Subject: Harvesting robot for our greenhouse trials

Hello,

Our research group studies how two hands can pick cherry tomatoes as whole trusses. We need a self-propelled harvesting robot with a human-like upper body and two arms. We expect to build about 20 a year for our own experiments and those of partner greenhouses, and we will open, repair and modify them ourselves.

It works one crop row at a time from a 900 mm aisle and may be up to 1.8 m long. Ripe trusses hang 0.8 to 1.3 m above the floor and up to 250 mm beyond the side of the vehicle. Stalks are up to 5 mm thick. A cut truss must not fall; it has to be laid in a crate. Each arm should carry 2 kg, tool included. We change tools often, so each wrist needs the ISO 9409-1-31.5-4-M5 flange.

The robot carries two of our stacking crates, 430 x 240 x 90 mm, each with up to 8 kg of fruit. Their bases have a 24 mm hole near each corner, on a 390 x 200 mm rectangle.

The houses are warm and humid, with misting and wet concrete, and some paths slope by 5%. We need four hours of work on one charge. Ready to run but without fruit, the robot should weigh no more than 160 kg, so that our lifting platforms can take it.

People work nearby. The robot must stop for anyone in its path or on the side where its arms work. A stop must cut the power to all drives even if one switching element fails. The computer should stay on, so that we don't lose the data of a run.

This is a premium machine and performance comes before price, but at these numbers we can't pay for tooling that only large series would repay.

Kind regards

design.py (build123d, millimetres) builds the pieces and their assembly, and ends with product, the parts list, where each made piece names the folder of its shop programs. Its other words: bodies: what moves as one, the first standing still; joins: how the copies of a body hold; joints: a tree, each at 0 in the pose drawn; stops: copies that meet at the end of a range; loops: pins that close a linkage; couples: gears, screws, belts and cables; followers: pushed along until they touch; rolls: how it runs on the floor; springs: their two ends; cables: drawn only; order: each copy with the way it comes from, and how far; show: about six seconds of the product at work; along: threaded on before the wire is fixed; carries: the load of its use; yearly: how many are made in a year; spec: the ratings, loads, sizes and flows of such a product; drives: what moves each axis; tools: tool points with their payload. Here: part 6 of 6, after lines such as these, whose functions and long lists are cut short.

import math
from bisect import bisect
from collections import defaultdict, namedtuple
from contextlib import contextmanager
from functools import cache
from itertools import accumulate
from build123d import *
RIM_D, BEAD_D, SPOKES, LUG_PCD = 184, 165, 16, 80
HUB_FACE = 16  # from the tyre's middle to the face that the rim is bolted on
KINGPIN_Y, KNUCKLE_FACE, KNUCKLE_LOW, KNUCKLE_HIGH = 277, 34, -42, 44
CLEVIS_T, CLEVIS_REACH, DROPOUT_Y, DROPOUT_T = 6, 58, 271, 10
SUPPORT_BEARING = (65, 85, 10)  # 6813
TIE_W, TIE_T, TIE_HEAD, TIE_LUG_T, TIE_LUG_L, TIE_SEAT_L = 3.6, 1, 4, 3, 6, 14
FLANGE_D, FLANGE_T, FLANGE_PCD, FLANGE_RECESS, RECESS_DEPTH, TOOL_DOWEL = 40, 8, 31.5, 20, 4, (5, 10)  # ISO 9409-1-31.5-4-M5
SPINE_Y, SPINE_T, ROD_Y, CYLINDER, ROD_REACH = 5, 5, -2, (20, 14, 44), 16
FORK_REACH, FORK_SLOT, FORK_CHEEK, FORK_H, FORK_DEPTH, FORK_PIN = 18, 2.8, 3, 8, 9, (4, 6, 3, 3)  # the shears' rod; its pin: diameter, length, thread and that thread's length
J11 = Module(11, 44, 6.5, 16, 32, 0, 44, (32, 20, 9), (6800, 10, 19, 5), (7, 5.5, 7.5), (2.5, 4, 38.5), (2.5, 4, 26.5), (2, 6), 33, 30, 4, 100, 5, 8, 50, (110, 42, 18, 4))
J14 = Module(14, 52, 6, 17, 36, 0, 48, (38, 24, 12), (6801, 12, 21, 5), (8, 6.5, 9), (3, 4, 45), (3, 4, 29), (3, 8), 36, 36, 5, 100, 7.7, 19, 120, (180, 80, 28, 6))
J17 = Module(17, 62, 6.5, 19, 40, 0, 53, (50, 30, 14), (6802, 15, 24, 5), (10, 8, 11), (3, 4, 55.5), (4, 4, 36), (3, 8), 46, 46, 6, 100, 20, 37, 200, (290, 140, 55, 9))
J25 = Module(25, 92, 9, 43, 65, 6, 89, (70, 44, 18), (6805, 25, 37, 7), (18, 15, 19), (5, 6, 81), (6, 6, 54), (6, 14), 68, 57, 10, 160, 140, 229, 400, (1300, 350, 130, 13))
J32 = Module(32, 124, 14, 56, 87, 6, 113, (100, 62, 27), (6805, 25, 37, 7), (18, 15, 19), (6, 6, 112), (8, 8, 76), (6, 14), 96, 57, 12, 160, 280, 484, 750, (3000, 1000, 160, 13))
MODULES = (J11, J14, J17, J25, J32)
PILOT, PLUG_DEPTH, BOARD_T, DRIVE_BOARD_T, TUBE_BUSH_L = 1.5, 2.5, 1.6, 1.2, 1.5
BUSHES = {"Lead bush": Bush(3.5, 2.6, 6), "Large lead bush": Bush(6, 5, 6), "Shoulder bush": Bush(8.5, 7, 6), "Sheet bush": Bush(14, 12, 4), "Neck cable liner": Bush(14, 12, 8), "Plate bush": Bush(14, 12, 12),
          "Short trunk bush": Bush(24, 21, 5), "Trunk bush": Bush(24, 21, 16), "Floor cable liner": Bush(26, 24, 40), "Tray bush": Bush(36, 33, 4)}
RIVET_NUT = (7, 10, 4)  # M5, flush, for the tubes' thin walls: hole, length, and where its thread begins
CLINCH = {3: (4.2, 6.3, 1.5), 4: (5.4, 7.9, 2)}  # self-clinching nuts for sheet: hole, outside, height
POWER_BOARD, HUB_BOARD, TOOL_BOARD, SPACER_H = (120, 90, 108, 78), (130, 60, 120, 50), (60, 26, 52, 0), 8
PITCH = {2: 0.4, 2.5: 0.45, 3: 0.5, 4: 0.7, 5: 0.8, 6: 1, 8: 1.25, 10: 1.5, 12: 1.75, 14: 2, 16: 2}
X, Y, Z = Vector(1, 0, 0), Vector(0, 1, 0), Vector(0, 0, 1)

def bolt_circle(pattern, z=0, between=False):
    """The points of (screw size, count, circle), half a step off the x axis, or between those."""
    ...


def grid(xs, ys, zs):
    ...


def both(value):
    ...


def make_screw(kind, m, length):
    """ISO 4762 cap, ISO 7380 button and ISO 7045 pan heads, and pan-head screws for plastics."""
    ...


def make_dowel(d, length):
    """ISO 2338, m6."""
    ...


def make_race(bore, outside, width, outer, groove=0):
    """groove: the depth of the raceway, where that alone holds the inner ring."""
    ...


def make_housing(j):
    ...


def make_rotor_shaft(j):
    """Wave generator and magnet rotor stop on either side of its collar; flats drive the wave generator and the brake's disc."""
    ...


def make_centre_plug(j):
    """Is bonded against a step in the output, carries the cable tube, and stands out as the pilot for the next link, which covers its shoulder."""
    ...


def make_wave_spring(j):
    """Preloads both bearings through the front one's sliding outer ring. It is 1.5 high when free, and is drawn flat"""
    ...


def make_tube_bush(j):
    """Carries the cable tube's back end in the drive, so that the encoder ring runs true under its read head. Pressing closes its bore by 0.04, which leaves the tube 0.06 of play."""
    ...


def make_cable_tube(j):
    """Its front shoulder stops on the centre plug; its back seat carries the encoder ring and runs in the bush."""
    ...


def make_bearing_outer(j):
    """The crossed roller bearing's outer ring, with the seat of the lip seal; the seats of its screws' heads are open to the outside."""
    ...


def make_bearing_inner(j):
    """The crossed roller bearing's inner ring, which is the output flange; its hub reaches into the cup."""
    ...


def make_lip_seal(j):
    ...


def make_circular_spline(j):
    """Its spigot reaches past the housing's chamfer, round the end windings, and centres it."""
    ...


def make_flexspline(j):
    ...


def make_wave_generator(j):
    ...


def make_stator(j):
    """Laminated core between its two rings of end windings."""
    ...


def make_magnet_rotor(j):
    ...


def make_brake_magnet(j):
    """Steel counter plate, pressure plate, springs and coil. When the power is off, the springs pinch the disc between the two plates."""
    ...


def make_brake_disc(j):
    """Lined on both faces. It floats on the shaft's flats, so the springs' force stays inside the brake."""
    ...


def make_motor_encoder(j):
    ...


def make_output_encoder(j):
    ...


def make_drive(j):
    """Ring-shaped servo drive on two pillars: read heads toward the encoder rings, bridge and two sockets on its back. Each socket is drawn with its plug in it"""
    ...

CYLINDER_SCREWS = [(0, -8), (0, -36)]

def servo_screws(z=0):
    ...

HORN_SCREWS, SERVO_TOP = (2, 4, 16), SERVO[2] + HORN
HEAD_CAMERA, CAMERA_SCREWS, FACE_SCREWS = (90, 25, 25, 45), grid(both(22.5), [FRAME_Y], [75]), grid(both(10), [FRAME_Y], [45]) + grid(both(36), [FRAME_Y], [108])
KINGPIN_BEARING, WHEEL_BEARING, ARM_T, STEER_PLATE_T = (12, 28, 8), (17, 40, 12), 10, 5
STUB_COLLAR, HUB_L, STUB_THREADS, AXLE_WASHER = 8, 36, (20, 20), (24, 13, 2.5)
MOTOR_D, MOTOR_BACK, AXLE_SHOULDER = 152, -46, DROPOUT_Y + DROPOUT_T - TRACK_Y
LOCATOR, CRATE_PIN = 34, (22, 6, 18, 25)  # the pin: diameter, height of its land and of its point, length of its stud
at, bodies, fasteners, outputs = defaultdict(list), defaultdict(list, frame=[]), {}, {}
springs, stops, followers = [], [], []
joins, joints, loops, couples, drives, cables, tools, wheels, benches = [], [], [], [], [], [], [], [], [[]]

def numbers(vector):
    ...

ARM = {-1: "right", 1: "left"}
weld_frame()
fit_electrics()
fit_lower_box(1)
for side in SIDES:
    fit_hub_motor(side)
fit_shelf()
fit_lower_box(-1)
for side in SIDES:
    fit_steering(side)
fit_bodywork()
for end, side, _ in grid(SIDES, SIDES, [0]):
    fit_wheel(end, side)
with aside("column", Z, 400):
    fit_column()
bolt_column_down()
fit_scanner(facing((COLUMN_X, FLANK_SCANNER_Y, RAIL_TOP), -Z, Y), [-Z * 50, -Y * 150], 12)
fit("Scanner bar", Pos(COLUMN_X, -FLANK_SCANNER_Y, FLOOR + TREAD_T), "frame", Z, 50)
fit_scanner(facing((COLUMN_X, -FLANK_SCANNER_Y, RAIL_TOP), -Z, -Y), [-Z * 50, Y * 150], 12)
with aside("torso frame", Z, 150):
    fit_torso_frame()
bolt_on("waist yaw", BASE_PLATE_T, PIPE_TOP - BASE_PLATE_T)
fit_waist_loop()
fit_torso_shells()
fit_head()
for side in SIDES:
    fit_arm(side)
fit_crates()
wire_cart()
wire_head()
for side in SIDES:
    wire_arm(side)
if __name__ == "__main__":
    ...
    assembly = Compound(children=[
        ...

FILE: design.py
        *[place * make_circular_spline(J25) for place in at["Circular spline 25"]],  # Circular spline 25
        *[place * make_bearing_inner(J25) for place in at["Output bearing inner 25"]],  # Output bearing inner 25
        *[place * make_flexspline(J25) for place in at["Flexspline 25"]],  # Flexspline 25
        *[place * make_wave_generator(J25) for place in at["Wave generator 25"]],  # Wave generator 25
        *[place * make_centre_plug(J25) for place in at["Centre plug 25"]],  # Centre plug 25
        *[place * make_cable_tube(J25) for place in at["Cable tube 25"]],  # Cable tube 25
        *[place * make_brake_magnet(J25) for place in at["Brake magnet 25"]],  # Brake magnet 25
        *[place * make_brake_disc(J25) for place in at["Brake disc 25"]],  # Brake disc 25
        *[place * make_motor_encoder(J25) for place in at["Motor encoder ring 25"]],  # Motor encoder ring 25
        *[place * make_output_encoder(J25) for place in at["Output encoder ring 25"]],  # Output encoder ring 25
        *[place * make_drive(J25) for place in at["Servo drive 25"]],  # Servo drive 25
        *[place * make_wave_spring(J25) for place in at["Wave spring 25"]],  # Wave spring 25
        *[place * make_tube_bush(J25) for place in at["Tube bush 25"]],  # Tube bush 25
        *[place * make_housing(J32) for place in at["Housing 32"]],  # Housing 32
        *[place * make_stator(J32) for place in at["Stator 32"]],  # Stator 32
        *[place * make_rotor_shaft(J32) for place in at["Rotor shaft 32"]],  # Rotor shaft 32
        *[place * make_magnet_rotor(J32) for place in at["Magnet rotor 32"]],  # Magnet rotor 32
        *[place * make_bearing_outer(J32) for place in at["Output bearing outer 32"]],  # Output bearing outer 32
        *[place * make_lip_seal(J32) for place in at["Lip seal 32"]],  # Lip seal 32
        *[place * make_circular_spline(J32) for place in at["Circular spline 32"]],  # Circular spline 32
        *[place * make_bearing_inner(J32) for place in at["Output bearing inner 32"]],  # Output bearing inner 32
        *[place * make_flexspline(J32) for place in at["Flexspline 32"]],  # Flexspline 32
        *[place * make_wave_generator(J32) for place in at["Wave generator 32"]],  # Wave generator 32
        *[place * make_cable_tube(J32) for place in at["Cable tube 32"]],  # Cable tube 32
        *[place * make_brake_magnet(J32) for place in at["Brake magnet 32"]],  # Brake magnet 32
        *[place * make_brake_disc(J32) for place in at["Brake disc 32"]],  # Brake disc 32
        *[place * make_motor_encoder(J32) for place in at["Motor encoder ring 32"]],  # Motor encoder ring 32
        *[place * make_output_encoder(J32) for place in at["Output encoder ring 32"]],  # Output encoder ring 32
        *[place * make_drive(J32) for place in at["Servo drive 32"]],  # Servo drive 32
        *[place * make_race(*J17.bearing[1:], outer=False) for place in at["Bearing 6802 inner ring"]],  # Bearing 6802 inner ring
        *[place * make_race(*J17.bearing[1:], outer=True) for place in at["Bearing 6802 outer ring"]],  # Bearing 6802 outer ring
        *[place * make_race(*KINGPIN_BEARING, outer=False) for place in at["Bearing 6001 inner ring"]],  # Bearing 6001 inner ring
        *[place * make_race(*KINGPIN_BEARING, outer=True) for place in at["Bearing 6001 outer ring"]],  # Bearing 6001 outer ring
        *[place * make_race(*WHEEL_BEARING, outer=False) for place in at["Bearing 6203 inner ring"]],  # Bearing 6203 inner ring
        *[place * make_race(*WHEEL_BEARING, outer=True) for place in at["Bearing 6203 outer ring"]],  # Bearing 6203 outer ring
        *[place * make_race(*J25.bearing[1:], outer=False) for place in at["Bearing 6805 inner ring"]],  # Bearing 6805 inner ring
        *[place * make_race(*J25.bearing[1:], outer=True) for place in at["Bearing 6805 outer ring"]],  # Bearing 6805 outer ring
        *[place * make_race(*SUPPORT_BEARING, outer=False, groove=1) for place in at["Bearing 6813 inner ring"]],  # Bearing 6813 inner ring
        *[place * make_race(*SUPPORT_BEARING, outer=True, groove=1) for place in at["Bearing 6813 outer ring"]],  # Bearing 6813 outer ring
        *[place * make_race(*J14.bearing[1:], outer=False) for place in at["Bearing 6801 inner ring"]],  # Bearing 6801 inner ring
        *[place * make_race(*J14.bearing[1:], outer=True) for place in at["Bearing 6801 outer ring"]],  # Bearing 6801 outer ring
        *[place * make_race(*J11.bearing[1:], outer=False) for place in at["Bearing 6800 inner ring"]],  # Bearing 6800 inner ring
        *[place * make_race(*J11.bearing[1:], outer=True) for place in at["Bearing 6800 outer ring"]],  # Bearing 6800 outer ring
        *[place * make_dowel(*J11.dowel) for place in at["Dowel 2x6"]],  # Dowel 2x6
        *[place * make_dowel(*J17.dowel) for place in at["Dowel 3x8"]],  # Dowel 3x8
        *[place * make_dowel(*TOOL_DOWEL) for place in at["Dowel 5x10"]],  # Dowel 5x10
        *[place * make_dowel(*J25.dowel) for place in at["Dowel 6x14"]],  # Dowel 6x14
        *[place * make_screw("ISO4762", 2, 8) for place in at["Cap screw M2x8"]],  # Cap screw M2x8
        *[place * make_screw("ISO4762", 2, 14) for place in at["Cap screw M2x14"]],  # Cap screw M2x14
        *[place * make_screw("ISO4762", 2, 16) for place in at["Cap screw M2x16"]],  # Cap screw M2x16
        *[place * make_screw("ISO4762", 2, 18) for place in at["Cap screw M2x18"]],  # Cap screw M2x18
        *[place * make_screw("ISO4762", 2.5, 8) for place in at["Cap screw M2.5x8"]],  # Cap screw M2.5x8
        *[place * make_screw("ISO4762", 2.5, 10) for place in at["Cap screw M2.5x10"]],  # Cap screw M2.5x10
        *[place * make_screw("ISO4762", 2.5, 12) for place in at["Cap screw M2.5x12"]],  # Cap screw M2.5x12
        *[place * make_screw("ISO4762", 2.5, 14) for place in at["Cap screw M2.5x14"]],  # Cap screw M2.5x14
        *[place * make_screw("ISO4762", 3, 5) for place in at["Cap screw M3x5"]],  # Cap screw M3x5
        *[place * make_screw("ISO4762", 3, 10) for place in at["Cap screw M3x10"]],  # Cap screw M3x10
        *[place * make_screw("ISO4762", 3, 12) for place in at["Cap screw M3x12"]],  # Cap screw M3x12
        *[place * make_screw("ISO4762", 3, 14) for place in at["Cap screw M3x14"]],  # Cap screw M3x14
        *[place * make_screw("ISO4762", 3, 16) for place in at["Cap screw M3x16"]],  # Cap screw M3x16
        *[place * make_screw("ISO4762", 3, 20) for place in at["Cap screw M3x20"]],  # Cap screw M3x20
        *[place * make_screw("ISO4762", 3, 22) for place in at["Cap screw M3x22"]],  # Cap screw M3x22
        *[place * make_screw("ISO4762", 3, 25) for place in at["Cap screw M3x25"]],  # Cap screw M3x25
        *[place * make_screw("ISO4762", 4, 10) for place in at["Cap screw M4x10"]],  # Cap screw M4x10
        *[place * make_screw("ISO4762", 4, 12) for place in at["Cap screw M4x12"]],  # Cap screw M4x12
        *[place * make_screw("ISO4762", 4, 16) for place in at["Cap screw M4x16"]],  # Cap screw M4x16
        *[place * make_screw("ISO4762", 4, 20) for place in at["Cap screw M4x20"]],  # Cap screw M4x20
        *[place * make_screw("ISO4762", 5, 12) for place in at["Cap screw M5x12"]],  # Cap screw M5x12
        *[place * make_screw("ISO4762", 5, 14) for place in at["Cap screw M5x14"]],  # Cap screw M5x14
        *[place * make_screw("ISO4762", 5, 16) for place in at["Cap screw M5x16"]],  # Cap screw M5x16
        *[place * make_screw("ISO4762", 5, 20) for place in at["Cap screw M5x20"]],  # Cap screw M5x20
        *[place * make_screw("ISO4762", 5, 50) for place in at["Cap screw M5x50"]],  # Cap screw M5x50
        *[place * make_screw("ISO4762", 6, 18) for place in at["Cap screw M6x18"]],  # Cap screw M6x18
        *[place * make_screw("ISO4762", 6, 20) for place in at["Cap screw M6x20"]],  # Cap screw M6x20
        *[place * make_screw("ISO4762", 6, 25) for place in at["Cap screw M6x25"]],  # Cap screw M6x25
        *[place * make_screw("ISO4762", 6, 65) for place in at["Cap screw M6x65"]],  # Cap screw M6x65
        *[place * make_screw("ISO4762", 8, 20) for place in at["Cap screw M8x20"]],  # Cap screw M8x20
        *[place * make_screw("ISO4762", 8, 25) for place in at["Cap screw M8x25"]],  # Cap screw M8x25
        *[place * make_screw("ISO4762", 8, 60) for place in at["Cap screw M8x60"]],  # Cap screw M8x60
        *[place * make_screw("ISO4762", 12, 120) for place in at["Cap screw M12x120"]],  # Cap screw M12x120
        *[place * make_screw("ISO7045", 3, 6) for place in at["Pan screw M3x6"]],  # Pan screw M3x6
        *[place * make_screw("ISO7380", 2.5, 6) for place in at["Button screw M2.5x6"]],  # Button screw M2.5x6
        *[place * make_screw("ISO7380", 2.5, 8) for place in at["Button screw M2.5x8"]],  # Button screw M2.5x8
        *[place * make_screw("ISO7380", 3, 6) for place in at["Button screw M3x6"]],  # Button screw M3x6
        *[place * make_screw("ISO7380", 3, 8) for place in at["Button screw M3x8"]],  # Button screw M3x8
        *[place * make_screw("ISO7380", 3, 12) for place in at["Button screw M3x12"]],  # Button screw M3x12
        *[place * make_screw("ISO7380", 4, 6) for place in at["Button screw M4x6"]],  # Button screw M4x6
        *[place * make_screw("ISO7380", 4, 8) for place in at["Button screw M4x8"]],  # Button screw M4x8
        *[place * make_screw("ISO7380", 4, 20) for place in at["Button screw M4x20"]],  # Button screw M4x20
        *[place * make_screw("ISO7380", 5, 12) for place in at["Button screw M5x12"]],  # Button screw M5x12
        *[place * make_screw("ISO7380", 5, 16) for place in at["Button screw M5x16"]],  # Button screw M5x16
        *[place * make_screw("TAPPING", 2.2, 6.5) for place in at["Tapping screw 2.2x6.5"]],  # Tapping screw 2.2x6.5
        *[place * make_screw("TAPPING", 2.9, 9.5) for place in at["Tapping screw 2.9x9.5"]],  # Tapping screw 2.9x9.5
        *[place * make_screw("TAPPING", 2.9, 13) for place in at["Tapping screw 2.9x13"]],  # Tapping screw 2.9x13
        *[place * make_screw("TAPPING", 2.9, 19) for place in at["Tapping screw 2.9x19"]],  # Tapping screw 2.9x19
        *[place * make_screw("TAPPING", 2.9, 25) for place in at["Tapping screw 2.9x25"]],  # Tapping screw 2.9x25
    ])


def made(material, finish, **more):
    return {"material": material, "finish": finish, **more}


def bought(name, finish, material, grams, **more):
    return {"bought": name, "finish": finish, "material": material, "grams": round(grams, 1), **more}


def threads(points, way, m, depth, male=False, pitch=None):
    return [{"male": male, "d": m, "pitch": pitch or PITCH[m], "from": numbers(q), "to": numbers(Vector(q) + way * depth)} for q in points]


def module_pieces(j):
    n, (gear_g, motor_g, brake_g, drive_g) = j.size, j.grams
    gear = f"strain wave reducer size {n}, {j.ratio}:1, hollow, {'flat' if n < 25 else 'long cup'}, with sealed crossed roller bearing"
    motor, brake = f"frameless servo motor {j.stator[0]} x {j.stator[2]}, 48 V {j.watts} W", f"spring-applied holding brake 24 V, {j.stack} mm, with counter plate and floating disc"
    return {
        f"Housing {n}": made(ALUMINIUM, "aluminium"), f"Rotor shaft {n}": made("stainless steel 303", "stainless steel"),
        f"Centre plug {min(n, 25)}": made(ALUMINIUM, "aluminium"), f"Cable tube {n}": made("stainless steel 304", "stainless steel"),
        f"Output bearing outer {n}": bought(gear, "steel", "bearing steel", 0.16 * gear_g), f"Lip seal {n}": bought(gear, "black rubber", "rubber NBR", j.flange / 200),
        f"Output bearing inner {n}": bought(gear, "steel", "bearing steel", 0.16 * gear_g, threads=threads(bolt_circle(j.out), -Z, j.out[0], j.race - 0.4)),
        f"Circular spline {n}": bought(gear, "steel", "steel", 0.53 * gear_g), f"Flexspline {n}": bought(gear, "steel", "steel", 0.03 * gear_g), f"Wave generator {n}": bought(gear, "steel", "steel", 0.12 * gear_g),
        f"Stator {n}": bought(motor, "copper", "electrical steel", 0.7 * motor_g), f"Magnet rotor {n}": bought(motor, "nickel", "steel", 0.3 * motor_g),
        f"Brake magnet {n}": bought(brake, "blackened steel", "steel", 0.94 * brake_g), f"Brake disc {n}": bought(brake, "brass", "steel", 0.06 * brake_g),
        f"Wave spring {min(n, 25)}": bought(f"wave washer for a {j.bearing[2]} mm bearing", "steel", "spring steel", j.bearing[2] / 100),
        f"Tube bush {min(n, 25)}": bought(f"polymer plain bush {j.tube[0]} x {j.tube[0] + 2} x {TUBE_BUSH_L}", "white plastic", "acetal (POM)", 0.1),
        f"Motor encoder ring {n}": bought(f"magnetic encoder ring, bore {j.bearing[1]}", "dark grey plastic", "ferrite", j.stack / 30),
        f"Output encoder ring {n}": bought(f"absolute magnetic encoder ring, bore {j.tube[0]}", "dark grey plastic", "ferrite", j.tube[0] / 14),
        f"Servo drive {n}": bought(f"ring servo drive 48 V {math.ceil(j.watts / 16)} A peak, CAN, varnished, with two encoder read heads, brake output and two {6.5 if n < 25 else 15} A bus sockets", "green plastic", "FR4", drive_g)}


ALUMINIUM, STEEL, PANEL_STEEL = "aluminium 6061-T6", "mild steel S235", "steel DC01"
CREAM, WHITE = "#dddbd0 paint", "#f1edea paint"
WHEEL, HUB_MOTOR = "6.5 in scooter wheel with 13 x 3.25 in tubeless tyre", "hub motor 48 V 350 W with 4:1 planetary gear, Hall sensors and parking brake with hand release"
NECK_SERVO, PUSH_CYLINDER = "RS-485 bus servo 12 V 15 W, 200:1 spur gearing", "micro servo cylinder 12 V 10 W, 250 N, 10 mm stroke"
NECK_22 = threads([(0, 0, 0)], -Z, 22, 14, True, 1.5)
pieces = {
    **dict.fromkeys(("Rail", "Cross tube", "Floor tube", "Outrigger", "Front stub", "Rear stub", "Post", "Shelf tube", "Deck tube", "Crush sleeve", "Clevis", "Gusset", "Dropout"), made(STEEL, "dark grey paint")),
    **dict.fromkeys(("Front hood", "Nose", "Brow", "Front wall", "Rear lid", "Lid end", "Eave end", "Rear skirt", "Rear wall right", "Rear wall left", "Bulge", "Bulge top", "Lower box right", "Lower box left", "Sensor pod", "Pod floor", "Floor pan",
                     "Scanner bracket", "Service hatch", "Foot cowl", "Cowl side"), made(PANEL_STEEL, CREAM)),
    **dict.fromkeys(("Tread plate", "Belly plate", "Thigh lid"), made("aluminium 5052-H32", CREAM)),
    **dict.fromkeys(("Battery tray", "Battery strap", "Tie rod", "Pitman arm"), made(STEEL, "zinc steel")),
    **dict.fromkeys(("Electrics shelf", "Battery chock", "Camera mast", "Strut lid"), made("aluminium 5052-H32", "aluminium")),
    **dict.fromkeys(("Neck bracket", "Head frame"), made("aluminium 5052-H32", "dark grey anodised aluminium")),
    **dict.fromkeys(("Column base", "Cheek right", "Cheek left", "Scanner bar"), made(ALUMINIUM, CREAM)),
    **dict.fromkeys(("Shin plate right", "Shin plate left", "Thigh", "Pelvis plate right", "Pelvis plate left"), made(ALUMINIUM, "#c9c6c4 paint")),
    **dict.fromkeys(("Steering plate", "Torso base", "Torso side", "Neck plate", "Tool flange", "Finger", "Shear spine", "Clamp block fixed", "Clamp block moving", "Clamp lever"), made(ALUMINIUM, "aluminium")),
    **dict.fromkeys(("Shoulder strut", "Upper arm strut", "Wrist strut", "Shoulder yoke", "Elbow yoke", "Wrist yoke", "Gripper frame"), made("aluminium 7075-T6", "aluminium")),
    **dict.fromkeys(("Chest shell", "Back shell", "Belt shell", "Face shell", "Skull shell", "Ear", "Waist cover", "Knee cap", "Hip cap", "Shoulder ball", "Shoulder cap", "Shoulder cup right", "Shoulder cup left",
                     "Upper arm cover right", "Upper arm cover left", "Forearm cover right", "Forearm cover left", "Wrist cover", "Wrist cheek"), made("PA12", WHITE)),
    **dict.fromkeys(("Arch cover right", "Arch cover left"), made("PA12", CREAM)),
    **dict.fromkeys(("Cable standpipe", "Cable spool", "Cable tray"), made("PA12", "white plastic")),
    **dict.fromkeys(("Shear pod", "Shear body", "Gripper cover"), made("PA12", "#1e2124 paint")),
    **dict.fromkeys(("Shear band", "Shear head"), made("PA12", "#cf1418 paint")),
    **dict.fromkeys(("Fixed blade", "Moving blade"), made("stainless steel 420", "stainless steel")),
    **dict.fromkeys(("Finger pad", "Clamp pad"), made("rubber NBR", "black rubber")),
    **dict.fromkeys(("Kingpin spacer", "Hub spacer"), made("stainless steel 304", "stainless steel")),
    **dict.fromkeys(("Power board", "Hub board", "Tool board"), made("FR4", "green plastic")),
    "Shear saddle": made("PA12", "#a3a1a8 paint"), "Crate locator": made("PA12", "white plastic"), "Mouth lens": made("resin", "#12407c plastic"),
    "Visor": made("resin", "#3c4046 plastic"), "Pod window": made("acrylic", "#28425c plastic"),  # both are tinted, and let their sensors' light through; the finish gives only their colour
    "Battery pad": made("foam", "black rubber"), "Apron": made("aluminium 5052-H32", "#4a80b0 paint"), "Waist panel": made("aluminium 5052-H32", WHITE),
    "Steering cap": made("PA12", "white plastic"), "Thrust collar": made("phosphor bronze", "bronze"), "Clamp spring": made("spring steel", "zinc steel"),
    "Shin core": made(ALUMINIUM, "dark grey anodised aluminium"), "Waist plate": made(ALUMINIUM, WHITE), "Wrist sleeve": made(ALUMINIUM, "dark grey anodised aluminium"),
    "Free hub": made(ALUMINIUM, "black anodised aluminium"), "Dust shield": made("aluminium 5052-H32", "black anodised aluminium"),
    "Stub axle": made("alloy steel 42CrMo4", "blackened steel", threads=threads([(0, 0, -STUB_COLLAR - 4)], -Z, 16, STUB_THREADS[0] - 4, True) + threads([(0, 0, HUB_L + 2.5)], Z, 12, STUB_THREADS[1] - 2.5, True)),
    **dict.fromkeys(("Knuckle right", "Knuckle left"), made(ALUMINIUM, "aluminium", threads=threads([(KNUCKLE_FACE, 0, 0)], -X, 16, KNUCKLE_FACE - 9))),
    **{name: piece for j in MODULES for name, piece in module_pieces(j).items()},
    **{name: {"bought": f"{kind} {'M' * (kind != 'TAPPING')}{m}x{length}"} for name, (kind, m, length) in fasteners.items()},
    **{f"Bearing {number} {which} ring": {"bought": f"BEARING {number}"} for number in (6001, 6203, 6800, 6801, 6802, 6805) for which in ("inner", "outer")},
    **{f"Bearing 6813 {which} ring": bought("sealed ball bearing 6813, 65 x 85 x 10", "steel", "bearing steel", grams) for which, grams in (("inner", 50), ("outer", 80))},
    "Lock nut M8": {"bought": "ISO7040 M8"}, "Lock nut M12": {"bought": "ISO7040 M12"}, "Set screw M4x8": {"bought": "ISO4026 M4x8"}, "Pin 3x12": {"bought": "ISO2338 3x12"},
    **{f"Dowel {d}x{length}": {"bought": f"ISO2338 {d}x{length}"} for d, length in (J11.dowel, J17.dowel, J25.dowel, TOOL_DOWEL)}, "Washer M12": {"bought": "ISO7089 M12"},
    "Disc spring": bought("disc spring washer DIN 2093 C 12.5 x 6.2 x 0.35", "stainless steel", "stainless spring steel 301", 0.3),
    "Crate pin": bought("conical locating pin 22 x 18 with M5 x 25 stud", "stainless steel", "stainless steel", 34, threads=threads([(0, 0, 0)], -Z, 5, CRATE_PIN[3], True)),
    "Pivot cap": bought("push-in cap for a 15 mm hole", "black plastic", "PA6", 1), "Cable tie": bought(f"nylon cable tie {TIE_W} x 100", "black plastic", "PA6", 0.3),
    "Tool socket": bought("8-way contact pad connector with locating peg, 18 mm, 2 A", "black plastic", "PA6", 1), "Tool plug": bought("8-way spring-pin connector with locating peg, 9 mm, 2 A", "black plastic", "PA6", 1),
    "Axle nut M14": bought("axle lock nut M14 x 1.5", "zinc steel", "steel", 25, threads=threads([(0, 0, 0)], Z, 14, 12, pitch=1.5)),
    "Panel nut M22": bought("panel nut M22 x 1.5", "black plastic", "PA6", 3, threads=threads([(0, 0, 0)], Z, 22, 6, pitch=1.5)),
    "Spacer M3": bought("hexagon spacer M3 x 8, male and female", "brass", "brass", 1.5, threads=threads([(0, 0, 0)], -Z, 3, 5, True) + threads([(0, 0, SPACER_H)], -Z, 3, 6)),
    **{name: bought("barbed cable bush {} x {} x {}".format(*b), "black plastic", "PA6", max(0.1, (b.hole ** 2 - b.bore ** 2) * b.length / 1100)) for name, b in BUSHES.items()},
    "Rivet nut M5": bought("flush knurled rivet nut M5", "zinc steel", "steel", 1.4, threads=threads([(0, 0, -RIVET_NUT[2])], -Z, 5, RIVET_NUT[1] - RIVET_NUT[2])),
    **{f"Clinch nut M{m}": {"bought": f"CLINCH M{m}"} for m in CLINCH}, "Ear magnet": {"bought": "MAGNET 6x3"},
    "Microphone": bought("microphone capsule 5 V, 6 mm", "black plastic", "aluminium", 0.4),
    "Kingpin shim": bought("shim washer DIN 988, 12 x 18 x 1", "steel", "steel", 1), "Tie rod bush": bought("plain bush 10 x 12 x 8", "bronze", "sintered bronze", 2),
    "Shoulder screw 10x9": bought("shoulder screw 10 x 9, M8", "blackened steel", "steel", 18, threads=threads([(0, 0, 0)], -Z, 8, 8, True)),
    "Shoulder screw 4x6": bought("shoulder screw 4 x 6, M3", "stainless steel", "stainless steel", 1.4, threads=threads([(0, 0, 0)], -Z, *FORK_PIN[2:], True)),
    "Shoulder screw 6x10": bought("shoulder screw 6 x 10, M5", "blackened steel", "stainless steel", 5, threads=threads([(0, 0, 0)], -Z, 5, 5, True)),
    "Shoulder screw 6x14": bought("shoulder screw 6 x 14, M5", "stainless steel", "stainless steel", 6, threads=threads([(0, 0, 0)], -Z, 5, 5, True)),
    "Rim": bought(WHEEL, "chrome", "aluminium", 1100), "Tyre": bought(WHEEL, "#1c1d21 rubber", "rubber", 1700), "Tyre valve": bought(WHEEL, "brass", "brass", 12),
    "Hub motor stator": bought(HUB_MOTOR, "copper", "steel", 1800, threads=threads([(0, 0, AXLE_SHOULDER - DROPOUT_T)], -Z, 14, 16, True, 1.5)),
    "Hub motor bell": bought(HUB_MOTOR, "nickel", "steel", 650),
    "Hub motor rotor": bought(HUB_MOTOR, "black paint", "aluminium", 1500, threads=threads(bolt_circle((8, 4, LUG_PCD), HUB_FACE), -Z, 8, 11.5)),
    "Neck servo": bought(NECK_SERVO, "black plastic", "aluminium", 74, threads=threads(servo_screws(), Z, 2.5, 6)),
    "Neck servo horn": bought(NECK_SERVO, "aluminium", "aluminium", 8, threads=threads(bolt_circle(HORN_SCREWS, SERVO_TOP), -Z, 2, 5.5)),
    "Push cylinder": bought(PUSH_CYLINDER, "black anodised aluminium", "aluminium", 40, threads=threads([(x, CYLINDER[1] / 2, z) for x, z in CYLINDER_SCREWS], -Y, 3, 3.6)),
    "Push rod": bought(PUSH_CYLINDER, "stainless steel", "stainless steel", 7),
    "Fork rod": bought(PUSH_CYLINDER, "stainless steel", "stainless steel", 12, threads=threads([(0, FORK_SLOT / 2, FORK_REACH)], Y, FORK_PIN[2], FORK_CHEEK)),
    "Head camera": bought("stereo depth camera with microphone input, USB 5 V 2 W", "aluminium", "aluminium", 75, threads=threads(grid(both(HEAD_CAMERA[3] / 2), [0], [0]), Z, 3, 6)),
    "Wrist camera": bought("short-range depth camera, USB 5 V 1.5 W", "steel", "aluminium", 60, threads=threads(grid(both(10), [0], [0]), Z, 3, 6)),
    "Chest display": bought("4.3 in display module 12 V 2 W, RS-232", "#0d1016 plastic", "glass", 90),
    "Crate": bought("stacking fruit crate 430 x 240 x 90", "#0b2fa6 plastic", "PP", 480), "Punnet": bought("perforated punnet 205 x 128 x 52", "#e6e6f2 plastic", "PP", 45),
    "Battery": bought("LiFePO4 battery 48 V 30 Ah with protection board and thermistor", "#2b3a55 plastic", "ABS", 13000),
    "Computer": bought("fanless computer 24 V 40 W with three CAN ports, RS-485, RS-232, USB, two Ethernet ports and digital inputs", "black anodised aluminium", "aluminium", 900),
    "Converter 24 V": bought("DC-DC converter 48 V to 24 V 8 A", "aluminium", "aluminium", 280),
    "Brake chopper": bought("brake chopper 48 V 15 A, clamps at 57 V, with 4.7 ohm resistor, thermal switch and discharge input", "black anodised aluminium", "aluminium", 260),
    "Safety relay": bought("configurable safety relay 24 V 4 W with five two-channel inputs, three monitored outputs with delays, manual reset and run signal", "yellow plastic", "PA6", 260),
    "Precharge relay": bought("DC relay 48 V 20 A, coil 24 V 1 W with diode and mirror contact", "black plastic", "PA6", 40), "Contactor": bought("DC contactor 48 V 100 A, coil 24 V 3 W with diode and mirror contact", "black plastic", "PA6", 180),
    "Wheel driver": bought("two-channel hub motor driver 48 V 2 x 20 A, supply limited to 25 A, CAN, with brake outputs", "aluminium", "aluminium", 450), "Fuse holder": bought("fuse holder with 60 A 58 V fuse", "black plastic", "PA6", 70),
    "Laser scanner": bought("safety laser scanner 24 V 4 W, 270 degrees, with two safety outputs and Ethernet", "black plastic", "ABS", 250),
    "Stop button": bought("emergency stop button 22 mm, two break contacts 24 V 2 A", "red plastic", "PA6", 45, threads=NECK_22),
    "Reset button": bought("push button 22 mm, one make contact 24 V 2 A", "blue plastic", "PA6", 25, threads=NECK_22),
    "Precharge resistor": bought("aluminium-housed resistor 4.7 ohm, pulse rated", "brass", "aluminium", 20),
    "Isolator": bought("battery isolator switch 58 V 100 A", "red plastic", "PA6", 90, threads=threads([(0, 0, 0)], Z, 22, 10, True, 1.5)), "Charge socket": bought("charge socket 58 V 15 A with cap", "black plastic", "PA6", 35, threads=NECK_22)}


def arm_pose(arm, *angles):
    return dict(zip((f"{arm} {axis}" for axis in ("shoulder pitch", "shoulder roll", "upper arm twist", "elbow", "forearm twist", "wrist pitch", "tool roll")), angles))


def column_pose(foot, knee, lean=0, yaw=0):
    """The waist's pitch keeps the torso upright, but for lean."""
    return {"column foot": foot, "knee": knee, "waist pitch": knee - foot - lean, "waist yaw": yaw}


# Hanging, the arms lie close to column and hoods, so most joints have their whole range with the arms raised; the knee shuts with the shin laid back.
raised = {arm: {f"{arm} shoulder pitch": 90} for arm in ARM.values()}
both_raised = raised["right"] | raised["left"]
first = {"column foot": both_raised, "waist yaw": both_raised, "knee": both_raised | {"column foot": 43, "waist pitch": 23},
         **{f"{arm} {axis}": raised[arm] for arm in raised for axis in ("shoulder roll", "upper arm twist", "forearm twist", "wrist pitch", "tool roll")},
         **{f"{arm} elbow": {f"{arm} shoulder pitch": 45, f"{arm} upper arm twist": 90} for arm in raised}}
for joint in joints:
    if joint["name"] in first:
        joint["after"] = first[joint["name"]]

moves = [({"roll": -200, "steering": 20, "neck pan": 45, "shears": 0, "gripper": 0, **column_pose(-8, -22), **arm_pose("right", 20, 12, 90, 85, 0, 0, 0), **arm_pose("left", 20, 12, 90, 85, 0, 0, 0)}, 1),
         ({"roll": -400, "steering": 0, "neck pan": 0, "neck tilt": -20, "shears": -4.5, "gripper": 2.8, **column_pose(-20, -46)}, 1),
         ({**column_pose(-26, -52, 8), **arm_pose("right", 80, -5, 120, 20, -110, -65, 30), **arm_pose("left", 60, -5, 60, 55, 20, -10, -60)}, 1),
         ({"shears": 4.4, "gripper": -1}, 0.75),
         ({"gripper": 2.8, "neck tilt": 10, **column_pose(-16, -36, 0, -35), **arm_pose("right", 45, 25, 90, 70, 0, 0, 0), **arm_pose("left", 20, 15, 90, 85, 0, 0, 0)}, 1),
         ({"neck pan": -25, **column_pose(0, -14, 0, -80), **arm_pose("right", 45, -5, 90, 15, -5, -25, 5)}, 1),
         ({"shears": -4.5}, 0.75)]
show = [{"move": pose, "seconds": seconds} for pose, (_, seconds) in zip(accumulate((move for move, _ in moves), dict.__or__), moves)]

product = {
    "name": "Greenhouse tomato harvesting robot",
    "yearly": 20,
    "pieces": {name: piece if "bought" in piece else {"folder": name.lower().replace(" ", "_"), **piece} for name, piece in pieces.items()},
    "bodies": bodies, "joins": joins, "joints": joints, "loops": loops, "couples": couples, "drives": drives, "tools": tools,
    "springs": springs, "stops": stops, "followers": followers, "order": benches[0],
    # Rails
    #   48 V drives, 60 A: battery, 60 A fuse, isolator, two contactors in series, the power board's two M5 terminals of 85 A (5.5 mm silicone cables of 6 mm2).
    #     Precharge: the precharge relay and the 4.7 ohm resistor lie in series across the second contactor. At a reset the first contactor and that relay close; a second later, with the rail
    #     at 44 V, the second contactor closes and the relay opens. A stop opens all three, so either channel alone cuts the rail.
    #     Branches, with what their joints draw at rated torque and full speed at 60% efficiency, their fuse, plug and cores: steering 1 A, 5 A, XT30, 0.5 mm2; foot 4 A, 15 A, XT30, 1.5 mm2;
    #     column 10 A, 15 A, XT30, 1.5 mm2; torso 14 A, 25 A, XT60, 2.5 mm2; wheels 17 A (their driver takes 25 A at most), 30 A, XT60, 4 mm2. An XT30 bears 15 A, an XT60 30 A.
    #     Brake chopper, on the drives' side of the contactors: 15 A, XT30, 1.5 mm2. It holds the rail under 57 V with up to 690 W, against the cart's 77 J and the 75 W of a sinking column.
    #     While the safety relay's run signal is off, its resistor stays on the rail and takes it under the drives' 36 V lock-out in 15 ms, so the brakes close at once.
    #     The hub board feeds each arm by two branches, each with a 5 A fuse, an XT30 and cores of 0.35 mm2: the shoulder's two drives (2.9 A), and the five beyond (3 A).
    #     The drives limit a branch to 5.5 A for moments at peak torque; their sockets bear 6.5 A, and the cores then give off 3 W a metre.
    #     A drive draws from the rail only the power that it gives, so its motor's peak current at low speed is more than its branch carries.
    #   48 V logic, 10 A: from ahead of the contactors through the power board to the converter, so the computer stays on after a stop.
    #   24 V, 8 A: converter to computer and safety relay, and from the relay's terminals to the four scanners and the coils of contactors and precharge relay. Nothing leads from it to the drives' rail.
    #   12 V, 2 x 3 A: the hub board's converters, one for neck and display, one for the tools, with a 1.5 A fuse for each tool's lead (0.14 mm2).
    #   5 V: the computer's USB to the head camera, 0.4 A; the tool board's converter, 2 A, to the wrist camera beside it.
    #   Charging, 15 A: socket to the battery's own protected input.
    # Drivers and inputs
    #   Each of the 19 joint modules has its own ring drive (4, 8, 13, 25 or 47 A peak): motor on the orange lead (2.4 mm, in the column 4.8), brake (24 V by pulsing) on the red one, both encoder rings under its read heads.
    #     Steering and foot: a power and CAN cable each. Knee, waist pitch, waist yaw: one 4.5 mm bus from drive to drive. Their CAN pairs, and the wheels', leave the cables at the power board as yellow tails.
    #     Arms: a 2.6 mm bus of loose PTFE cores (two of 0.35 mm2 and a CAN pair) in a braided sleeve, through the hollow joints. The 2.2 mm feed passes the shoulder's two drives, and a 1.2 mm pair takes CAN on from there,
    #     and from the last drive to the tool. The cores are threaded with their contacts crimped on, and then clicked into their plugs.
    #     Each arm has a CAN port of its own; its pair shares the tool's plug on the hub board, and is drawn within the shoulder's bus
    #   Hub motors, their Hall sensors and parking brakes: wheel driver, 2 x 20 A in the phases, a 5.5 mm cable through each axle.
    #   Tool leads, which part at the socket in each tool flange: 12 V in 1.8 mm to the gripper, 12 V and a shielded USB pair in 2.4 mm to the shears. Each push cylinder has its own driver, on 12 V and CAN.
    #     In the shears the lead ends on the tool board, which has a plug for the cylinder and one for the camera.
    #   Through the hub board and the 4.5 mm data trunk to the computer: neck servos to its RS-485 port, display to its RS-232 port, both cameras to USB. The microphone is on the head camera's input.
    #   The torso's power trunk (5.5 mm), the data trunk and the back button's cable (3 mm) are fine-stranded PUR cables for continuous flexing; the loop over the waist takes its yaw by bending them.
    #   Safety relay: the three stop buttons (torso's back, nose, tail) in series on two channels, the two 24 V outputs of each scanner (nose, tail, both flanks), and the mirror contacts of contactors and precharge relay
    #     in their coils' cables. It drops all three, and its run signal to computer and chopper, until the blue button resets it. The scanners at nose and tail also steer, by the computer's Ethernet. There is no fan.
    #   After a stop nothing is powered but the logic. The column stays braked; an arm's brakes slip at their joints' peak torque, so it can be pushed aside, and the wheels' brakes have hand releases.
    # A cable is drawn to the face of its board or unit; the plug on its end, and the ties that relieve it, but for the three at the waist, are left off
    "cables": cables,
    "rolls": {"along": [1, 0, 0], "wheels": wheels},
    "show": show,
    "carries": [{"on": [f"Crate-{k}"], "newtons": 80} for k in (1, 2)],
    "spec": {"grams": 142000,
             "size": [1630, 800, 1360], "volts": 48, "watts": 304, "run_hours": 4, "mates": [[f"Tool flange-{k}", f"PCD {FLANGE_PCD}"] for k in (1, 2)]},
}
